Life-science laboratories shake microplates on bench vortex mixers, often unattended for half an hour or more. The mixer's round platform has nothing to hold a plate, and the motor below warms whatever sits on it. They need a removable insert that holds one standard microplate on the platform, keeps the mixer's warmth from the samples, and comes off by hand without tools. It is a wear part, sold singly, at 1,000 a year.

The platform is flat, with an upturned rim taken as 2 mm thick and 8 mm high. Its nominal diameter is 152.4 mm, but this may be the rim's outside or its bore. The insert must fit both, at any angle. The platform moves round a 4 mm orbit without spinning.

Plates follow ANSI/SLAS: 127.76 x 85.48 mm, each within 0.25 mm near the corners, 14.35 mm high, corner radius 3.18 mm, flange 2.41 or 6.10 mm high. Some carry a lid, which stays within the plate's footprint and ends at least 8 mm above its foot.

| Need | Target or limit |
|---|---|
| Rated use | 2,000 rpm (dial 7 of 10), filled plate of 80 g, no rattle |
| Dial turned to 3,000 rpm by mistake | Insert and plate stay on, unbroken |
| Width; height with plate | 240 mm; 75 mm at most |
| Mass without plate | 150 g at most |
| Force to load or lift the plate | 30 N at most |
| Hand force at one place to seat or remove the insert | 60 N at most |
| Plate out of level | 1 mm at most across the insert |
| Warming of samples by the mixer in 30 minutes | 3 °C at most |
| Surroundings | 0 to 38 °C, 95% humidity, wiped with water and mild detergent |

---

**What the orbit asks for**

1. **Side load.** A 4 mm orbit has a radius of 2 mm. At 2,000 rpm (209 rad/s) the acceleration is 209² x 0.002 = 87 m/s², about 9 g. The insert and a filled plate come to about 206 g, so a rigid stack pushes with 18 N. Any sway adds to that. I estimate a resonance near 3,600 rpm, still to be tested, which multiplies the motion by 1 / (1 - (2,000/3,600)²) = 1.45. I design for 27 N. At 3,000 rpm the same sum would give 133 N, but the base hardly sways and the foam damps the motion, so I estimate 90 N.

2. **Tipping.** The 27 N acts about 40 mm above the platform, which gives 1.1 N m. Low mass and high stiffness matter more than strength.

**Keeping the motor's warmth below**

3. **Two tiers with open air between them.** A solid stack of the same height would be stiffer. But it only slows the heat, and filling the gap with firm foam adds 45 g, which takes the insert to 171 g. An open gap lets room air, stirred by the shaking, carry heat away. I make it 14 mm. A taller gap would lift the plate and raise the tipping moment.

4. **Four posts, not a ring wall.** A ring would close the gap to the air. Four posts 29.8 mm across cover 4 x 697 / 34,636 = 8% of the disc. At 27 N each takes 6.8 N sideways. Over half the gap that is 47 N mm on a section modulus of 2,600 mm³, or 18 kPa. With tipping and local peaks I estimate 75 kPa, against a foam strength near 1,000 kPa.

5. **Discs 210 mm across.** This leaves about 27 mm of foam outside the pocket's corners and 29 mm of base beyond the 152.4 mm circle to take hold of. At 180 mm those shrink to 12 and 14 mm. At the 240 mm limit the discs add about 39 g and break the mass limit. The price of 210 mm is that the posts, centred at a radius of 87.5 mm, overhang the rim and let the upper tier sway.

**Two grades of one foam**

6. **Closed-cell cross-linked polyethylene foam.** It insulates, does not soak up water, and grips by its own squeeze, without clips or springs. At the extremes that grip alone falls short, as the check shows.

7. **Firm grade for base, posts and floor layer:** 100 kg/m³, modulus about 3.5 MPa. The soft grade is about 18 times less stiff. Used throughout, it would bring the resonance down to roughly 1,000 rpm, below the rated speed, even after its lower mass is counted.

8. **Soft grade for the pocket layer:** 32 kg/m³, 48 kPa at 25% compression. The firm grade here would hold the plate with over 100 N of friction. This is why the upper tier is two bonded layers.

**Gripping a plate that varies by half a millimetre**

9. **A low band all round.** The upper walls stand 0.35 mm clear of the plate a side, so a lid drops in freely. Only the lowest 6 mm is tight, cut 0.55 mm a side under the plate. It meets the flange and ends below a lid's skirt. With the notches and corner reliefs taken out, 342 mm of band bears.

10. **Grip force.** I estimate that foam and plate skirt together yield 5.4 mm per N/mm of wall. So 0.55 / 5.4 x 342 = 35 N of pressure, and at an assumed friction of 0.4 the plate slides at 14 N.

11. **Getting the plate in and out.** The pocket is 11 mm deep, so the plate stands 3.35 mm proud. A pocket cut right through the 16 mm sheet would sink it below the surface. Two notches, 26 mm across, go 3 mm below the plate so that a fingertip gets under the flange. Lead-ins of 30° at the mouth and above the band guide the plate. Round reliefs 6 mm across keep its corners off the foam.

**A rim that may be either size**

12. **A groove with four pairs of jaws.** A plain plug cut for one reading of 152.4 mm is 2 mm a side wrong for the other. Instead, an 8 mm deep groove, 6 mm wide on the 152.4 mm circle, clears both rims. Under each post it narrows to a 2 mm slit from radius 75.2 to 77.2 mm. The inner jaws are squeezed 1 mm if 152.4 mm is the outside, the outer jaws if it is the bore. A slit all the way round would grip about 3.5 times as hard, too much for a hand.

13. **Hold.** I estimate 155 N of jaw pressure in the weaker case. At a friction of 0.4 that holds 62 N, and 62 N x 76 mm = 4.7 N m. Relaxed to 60%, at a friction of 0.3, it still holds 2.1 N m against the rated 1.1.

**Making 1,000 a year**

All pieces but the hold-down are routed from 16 mm sheet, bought with a thin protective film. A mould would not pay at this volume, and a die cannot cut blind pockets and stepped walls.

- **Base disc:** groove and jaws from below, then sockets and outline from above. The groove's roots have a 1 mm radius, and 7 mm of foam remains between slit and socket.
- **Posts:** cut from the corners of a disc's blank. Even a 210 mm square has room for a 36 mm circle in each corner. A set of four from one blank keeps the heights equal.
- **Floor layer:** sockets from below, then outline from above.
- **Pocket layer:** one set-up from above, so band, walls and notches share one position.
- **Bought:** foam sheet and polyolefin hot melt, because common glues do not wet polyethylene.

**Putting it together**

1. Lay the base disc in a ring jig, groove down.
2. Bond the posts into its sockets, which are 30 mm across and 1 mm deep.
3. Bond the floor layer on, its sockets over the post tops.
4. Bond the pocket layer on, centred by the ring jig, with the notches in line with two posts.
5. Press each bond against height stops until its glue sets, before making the next.
6. Try a plate and a platform, then bag the insert with its hold-down.

**Check against the brief**

| Target | Verdict |
|---|---|
| Fits both rims, any angle | Met for a 2 mm rim, by geometry. A 1 mm rim, or one centred on 152.4 mm, would not be gripped; measure real platforms before the first lot |
| Rated use, no rattle | Missed at the loosest fit, else to be tested. The plate pushes with about 11 N and shifts 0.4 mm, less than the 0.55 mm squeeze. With the smallest plate, widest cut and 38 °C, only about 0.18 mm of squeeze remains, and one wall lets go. A 2.41 mm flange bears on less than half of the band's height and shifts further than 0.4 mm; how far must be worked out before release. The hold-down of the next row must also stop this shift |
| 3,000 rpm by mistake | Missed. Tipping may reach 4 N m. A new grip holds 4.7 N m but a relaxed one only 2.1 N m, so the insert may come off, and a low plate flange may tear the band; dial 7 must stay the marked limit. Before release, a hold-down fitted by hand must keep the plate and the insert on without relying on the foam's grip, and be tried at 3,000 rpm with a low flange. Its mass adds to the loads and lowers the resonance, so both need new sums once it is drawn. It can only catch under the platform's edge, so measure the room there first. The hold-down is not in the model that follows |
| Width; height with plate | Met without the hold-down: 210 mm of 240 mm; 65.4 mm of 75 mm. To be checked with it |
| Mass | To be weighed: 1.128 l x 100 g + 0.424 l x 32 g = 126 g at the nominal densities; film, glue and hold-down, not counted, have 24 g of room |
| Plate force | To be tested: estimated 15 N in and 14 N out. A squeeze of 0.65 mm a side would take 18 N in and 16 N out. At the tightest fit the plate would then slide at 28 N, and loading it would take about 28 x 18 / 16 = 32 N. The band's 0.55 mm takes off 0.1 / 0.65 x 18 = 3 N but leaves more of the hold to the hold-down. The 29 N that remain rest on an assumed friction, so try the tightest fit |
| Seating and removal | To be tested: estimated 45 N pressing over each post in turn, 35 N lifting at one side |
| Level | To be tested: depends on even sheet and the height stops |
| Warming | To be tested |
| Surroundings | Suited to 95% humidity, water and mild detergent, as the closed cells soak up none; grip at 0 and 38 °C to be tested |

Weak spots still open:

- Foam under lasting compression slowly loses grip, so the insert is a wear part. Measure the loss over time, to tell users when to replace it.
- Lifting at one side loads the foam over the groove to an estimated half of its strength. Repeated lifts are to be tested.
- Pulling on the upper tier could peel the post bonds, so users must lift by the base. It needs a mark that says so, which is not in the model yet.
- A pocket layer cut from the firm grade by mistake would jam the plate. Weigh each one before bonding: about 14 g if soft, 42 g if firm.

design.py (build123d, millimetres) builds the pieces and their assembly, and ends with product, the parts list, where each made piece names the folder of its shop programs. Its other words: bodies: what moves as one, the first standing still; joins: how the copies of a body hold; joints: a tree, each at 0 in the pose drawn; holds_by: the pair that keeps a setting, or hand, or load; loose: taken away before the rest moves; stops: copies that meet at the end of a range; order: each copy with the way it comes from, and how far; show: about six seconds of the product at work; prop: only held or worked on; part_of: the larger machine; carries: the load of its use; yearly: how many are made in a year; spec: the ratings, loads, sizes and flows of such a product.

FILE: design.py
"""Two-tier foam insert that holds one microplate on the platform head of a vortex mixer."""
from math import radians, tan

from build123d import *


# Microplate, ANSI/SLAS 1 to 4: 96 flat wells, medium flange
PLATE_L, PLATE_W, PLATE_H, PLATE_R = 127.76, 85.48, 14.35, 3.18
FLANGE_H = 6.1
BODY_L, BODY_W, BODY_R = 124, 82, 1.5
KEY_CUT = 6  # cut corner at well A1
PLATE_WALL = 1.2
COLUMNS, ROWS, WELL_PITCH = 12, 8, 9
WELL_D, WELL_WALL, WELL_RIM = 6.9, 0.7, 0.5
WELL_FLOOR_D, WELL_DEPTH = 6.4, 10.7

# Discs and posts: from white foam sheet; its thin laminated film is not drawn
FIRM_DENSITY, SOFT_DENSITY = 100, 32  # kg/m3: of the base, posts and floor layer; of the pocket layer
DISC_D = 210
SHEET_T = 16
EDGE_R = 1  # on each disc's upper edge; it marks the seam between the layers
POSTS = 4
SOCKET_D, SOCKET_INSET = 30, 2.5
SOCKET_DEPTH, GLUE_PLAY = 1, 0.2  # a socket locates each end of a post
POST_D = SOCKET_D - GLUE_PLAY
RAMP_ANGLE = 30  # of all lead-ins
RAMP_SLOPE = tan(radians(RAMP_ANGLE))

# Pocket: walls of an ANSI/SLAS nest, which clear the plate and its lid
PLATE_PLAY = 0.35  # a side
POCKET_L, POCKET_W = PLATE_L + 2 * PLATE_PLAY, PLATE_W + 2 * PLATE_PLAY
POCKET_DEPTH = 11  # blind, so that the seated plate stands proud
LEAD_IN = 0.5
NOTCH_D, NOTCH_Y = 26, 44
NOTCH_DEPTH = 14  # lets a fingertip under the flange
RELIEF_D, RELIEF_INSET = 6, 1.5
RELIEF_X, RELIEF_Y = POCKET_L / 2 - RELIEF_INSET, POCKET_W / 2 - RELIEF_INSET

# Band: the foot of the walls is cut smaller than the plate, and grips its flange all round, below the skirt of a lid
PLATE_SQUEEZE = 0.55  # a side; more would make the largest plate too hard to load
BAND_L, BAND_W = PLATE_L - 2 * PLATE_SQUEEZE, PLATE_W - 2 * PLATE_SQUEEZE
BAND_H = 6
BAND_OUT = PLATE_PLAY + PLATE_SQUEEZE
BAND_RUN = BAND_OUT / RAMP_SLOPE  # height of its lead-in

# Seat: a groove for the rim of the 6 inch platform head, which narrows to a pair of jaws under each post.
# The inner jaws grip a rim that is 6 inch outside, the outer jaws one that is 6 inch inside.
PLATFORM_D, RIM_T, RIM_H = 152.4, 2, 8
RIM_SQUEEZE = 1  # a side
JAW_GAP = 2 * (RIM_T - RIM_SQUEEZE)
JAW_ARC, JAW_LEAD = 30, 3  # degrees of the groove's circle; height of the lead-in
GROOVE_W, GROOVE_ROOT_R = 6, 1
GROOVE_R, GROOVE_ARC = PLATFORM_D / 2, 360 / POSTS - JAW_ARC

# Places in the stack
POST_R = DISC_D / 2 - SOCKET_INSET - SOCKET_D / 2
POST_Z = SHEET_T - SOCKET_DEPTH
FLOOR_Z = POST_Z + SHEET_T - SOCKET_DEPTH
POCKET_Z = FLOOR_Z + SHEET_T
TOP_Z = POCKET_Z + SHEET_T
PLATE_Z = TOP_Z - POCKET_DEPTH
PLATE_LIFT = 40
ON_EDGE = (Align.CENTER, Align.MIN)


def disc():
    """The blank of all three layers."""
    with BuildPart() as blank:
        with BuildSketch():
            Circle(DISC_D / 2)
        extrude(amount=SHEET_T)
        fillet(blank.edges().sort_by(Axis.Z)[-1], EDGE_R)
    return blank.part


def make_base_disc():
    """Lower tier: grips the platform's rim, seats the posts and takes the first of the mixer's heat."""
    with BuildPart() as base:
        add(disc())
        with BuildSketch():
            with BuildLine():
                arc = CenterArc((0, 0), GROOVE_R, JAW_ARC / 2, GROOVE_ARC)
            with PolarLocations(0, POSTS):
                SlotArc(arc, GROOVE_W)
        extrude(amount=RIM_H, mode=Mode.SUBTRACT)
        fillet(base.edges().filter_by(GeomType.CIRCLE).group_by(Axis.Z)[1], GROOVE_ROOT_R)
        with BuildSketch(Plane.XZ):
            with Locations((GROOVE_R, 0)):
                Rectangle(JAW_GAP, RIM_H, align=ON_EDGE)
                Trapezoid(JAW_GAP + 2 * JAW_LEAD * RAMP_SLOPE, JAW_LEAD, 90 - RAMP_ANGLE, align=ON_EDGE)
        revolve(axis=Axis.Z, mode=Mode.SUBTRACT)
        with BuildSketch(Plane.XY.offset(SHEET_T)):
            with PolarLocations(POST_R, POSTS):
                Circle(SOCKET_D / 2)
        extrude(amount=-SOCKET_DEPTH, mode=Mode.SUBTRACT)
    return base.part


def make_post():
    """Spacer: keeps the air gap open and carries the orbit to the upper tier."""
    with BuildPart() as post:
        with BuildSketch():
            Circle(POST_D / 2)
        extrude(amount=SHEET_T)
    return post.part


def make_floor_layer():
    """Solid disc under the pocket: its sockets centre it on the posts, and it shields the wells."""
    with BuildPart() as floor:
        add(disc())
        with BuildSketch():
            with PolarLocations(POST_R, POSTS):
                Circle(SOCKET_D / 2)
        extrude(amount=SOCKET_DEPTH, mode=Mode.SUBTRACT)
    return floor.part


def make_pocket_layer():
    """Top disc: plate pocket with a gripping band and lead-ins, four corner reliefs and two finger notches."""
    top = Plane.XY.offset(SHEET_T)
    with BuildPart() as layer:
        add(disc())
        with BuildSketch(top):
            Rectangle(BAND_L, BAND_W)
        extrude(amount=-POCKET_DEPTH, mode=Mode.SUBTRACT)
        with BuildSketch(top.offset(BAND_H + BAND_RUN - POCKET_DEPTH)) as above_band:
            Rectangle(POCKET_L, POCKET_W)
        extrude(amount=-BAND_RUN, taper=RAMP_ANGLE, mode=Mode.SUBTRACT)
        extrude(above_band.sketch, amount=POCKET_DEPTH, mode=Mode.SUBTRACT)
        with BuildSketch(top):
            Rectangle(POCKET_L + 2 * LEAD_IN, POCKET_W + 2 * LEAD_IN)
        extrude(amount=-LEAD_IN / RAMP_SLOPE, taper=RAMP_ANGLE, mode=Mode.SUBTRACT)
        with BuildSketch(top):
            with GridLocations(2 * RELIEF_X, 2 * RELIEF_Y, 2, 2):
                Circle(RELIEF_D / 2)
        extrude(amount=-POCKET_DEPTH, mode=Mode.SUBTRACT)
        with BuildSketch(top):
            with Locations((0, NOTCH_Y), (0, -NOTCH_Y)):
                Circle(NOTCH_D / 2)
        extrude(amount=-NOTCH_DEPTH, mode=Mode.SUBTRACT)
    return layer.part


def make_microplate():
    """The user's 96-well plate: flange, hollow skirt, deck and wells with raised rims."""
    deck_z = PLATE_H - WELL_RIM
    wells = GridLocations(WELL_PITCH, WELL_PITCH, COLUMNS, ROWS).locations
    from_top = (Align.CENTER, Align.CENTER, Align.MAX)
    with BuildPart() as plate:
        with BuildSketch():
            RectangleRounded(PLATE_L, PLATE_W, PLATE_R)
        extrude(amount=FLANGE_H)
        with BuildSketch() as body:
            Rectangle(BODY_L, BODY_W)
            chamfer(body.vertices().group_by(Axis.X)[-1].sort_by(Axis.Y)[0], KEY_CUT)
            fillet(body.vertices(), BODY_R)
        extrude(amount=deck_z)
        with BuildSketch():
            offset(body.sketch, -PLATE_WALL)
        extrude(amount=deck_z - PLATE_WALL, mode=Mode.SUBTRACT)
        with Locations((0, 0, PLATE_H)), Locations(*wells):
            Cone(WELL_FLOOR_D / 2 + WELL_WALL, WELL_D / 2 + WELL_WALL, WELL_DEPTH + PLATE_WALL, align=from_top)
            Cone(WELL_FLOOR_D / 2, WELL_D / 2, WELL_DEPTH, align=from_top, mode=Mode.SUBTRACT)
    return plate.part


if __name__ == "__main__":
    post = make_post()
    assembly = Compound(children=[
        Location((0, 0, 0)) * make_base_disc(),  # Base disc-1
        *[Location((0, 0, POST_Z)) * place * post for place in PolarLocations(POST_R, POSTS)],  # Post
        Location((0, 0, FLOOR_Z)) * make_floor_layer(),  # Floor layer-1
        Location((0, 0, POCKET_Z)) * make_pocket_layer(),  # Pocket layer-1
        Location((0, 0, PLATE_Z)) * make_microplate(),  # Microplate-1
    ])

UP = [0, 0, 1]
# The upper tier resonates near 3,600 rpm, above the top speed of the mixer; softer posts would lower that.
FOAM = {"material": "foam", "finish": "#f4f3ef foam"}
POST_COPIES = [f"Post-{n + 1}" for n in range(POSTS)]
GRIP = ["Pocket layer-1", "Microplate-1"]
JAWS = "foam jaws squeezed by the platform's rim"
FLANGE_OUT = BAND_H + PLATE_SQUEEZE / RAMP_SLOPE  # lift at which the flange leaves the band
RIM_IN = RIM_H - JAW_LEAD  # lift at which the rim is past the jaws' lead-in
RIM_OUT = RIM_IN + RIM_SQUEEZE / RAMP_SLOPE  # lift at which it leaves them

product = {
    "name": "Two-tier microplate foam insert for a vortex mixer",
    "yearly": 1000,
    "part_of": "vortex mixer",
    "pieces": {
        "Base disc": {"folder": "base_disc", **FOAM},
        "Post": {"folder": "post", **FOAM},
        "Floor layer": {"folder": "floor_layer", **FOAM},
        "Pocket layer": {"folder": "pocket_layer", **FOAM},
        "Microplate": {"bought": "96-well microplate, ANSI/SLAS, flat bottom", "material": "PS medical",
                       "finish": "clear", "grams": 42, "prop": True},
    },
    "bodies": {
        "insert": ["Base disc-1", *POST_COPIES, "Floor layer-1", "Pocket layer-1"],
        "plate": ["Microplate-1"],
    },
    # All bonds are polyolefin hot melt; a ring jig centres the pocket layer on the floor layer
    "joins": [
        *[[copy, layer, "glue"] for copy in POST_COPIES for layer in ("Base disc-1", "Floor layer-1")],
        ["Pocket layer-1", "Floor layer-1", "glue"],
    ],
    "joints": [{"name": "plate", "type": "slide", "on": "insert", "moves": "plate", "at": [0, 0, PLATE_Z],
                "axis": UP, "range": [0, PLATE_LIFT], "loose": True, "holds_by": GRIP}],
    "stops": [{"joint": "plate", "at": 0, "between": GRIP}],
    "order": [
        {"put": ["Base disc-1"]},
        {"put": POST_COPIES, "from": UP, "travel": 30},
        {"put": ["Floor layer-1"], "from": UP, "travel": 30},
        {"put": ["Pocket layer-1"], "from": UP, "travel": 30},
        {"put": ["Microplate-1"], "from": UP, "travel": PLATE_LIFT},
    ],
    "show": [
        {"move": {"plate": POCKET_DEPTH}, "seconds": 1.5},
        {"move": {"plate": PLATE_LIFT}, "seconds": 1.5},
        {"move": {"plate": POCKET_DEPTH}, "seconds": 1.5},
        {"move": {"plate": 0}, "seconds": 1.5},
    ],
    "carries": [{"on": ["Pocket layer-1"], "newtons": 45}],  # a hand seating the insert
    "spec": {
        "size": [DISC_D, DISC_D, PLATE_Z + PLATE_H],
        "mates": [["Microplate-1", "SBS plate"], ["Microplate-1", "wells 96"]],
        "wetted": ["Microplate-1"],
        "meets": ["water"],
        "range_c": [0, 38],
        "rpm": 2000,  # dial setting 7 of 10, the highest for use
        # The insert and a filled plate on a 4 mm orbit, with their sway: at that speed, and at the mixer's 3,000 rpm
        "loads": [{"on": "Pocket layer-1", "newtons": newtons, "way": [1, 0, 0], "at": [BAND_L / 2, 0, PLATE_Z]}
                  for newtons in (27, 90)],
        # Friction holds both mates: the platform's rim in the jaws, the plate's flange in the band
        "acts": [
            # Over each post in turn
            {"act": "press insert into platform", "mate": "152 mm platform head", "from": RIM_H, "to": 0,
             "grip": "Pocket layer-1", "at": [0, -POST_R, TOP_Z], "hold": "mixer", "by": [JAWS],
             "curve": [[RIM_H, 0], [RIM_OUT, 0], [RIM_IN, 32], [0.5, 38], [0, 45]], "source": "worked"},
            {"act": "plate in nest", "joint": "plate", "from": PLATE_LIFT, "to": 0,
             "grip": "Microplate-1", "at": [0, -BODY_W / 2, TOP_Z], "hold": "Base disc-1", "by": [GRIP],
             "curve": [[PLATE_LIFT, -0.4], [FLANGE_OUT, -0.4], [BAND_H, 8.5], [0.5, 13], [0, 15]], "source": "worked"},
            {"act": "plate out of nest", "joint": "plate", "from": 0, "to": PLATE_LIFT,
             "grip": "Microplate-1", "at": [0, -BODY_W / 2, TOP_Z], "hold": "Pocket layer-1", "by": [GRIP],
             "curve": [[0, 0], [0.3, 14], [BAND_H, 4], [FLANGE_OUT, 0.4], [PLATE_LIFT, 0.4]], "source": "worked"},
            # Lifted at one side of the base, under a post
            {"act": "pull insert off platform", "mate": "152 mm platform head", "from": 0, "to": RIM_H,
             "grip": "Base disc-1", "at": [0, -DISC_D / 2, SHEET_T / 2], "hold": "mixer", "by": [JAWS],
             "curve": [[0, 0], [0.5, 35], [RIM_IN, 15], [RIM_OUT, 1.5], [RIM_H, 1.5]], "source": "worked"},
        ],
    },
}
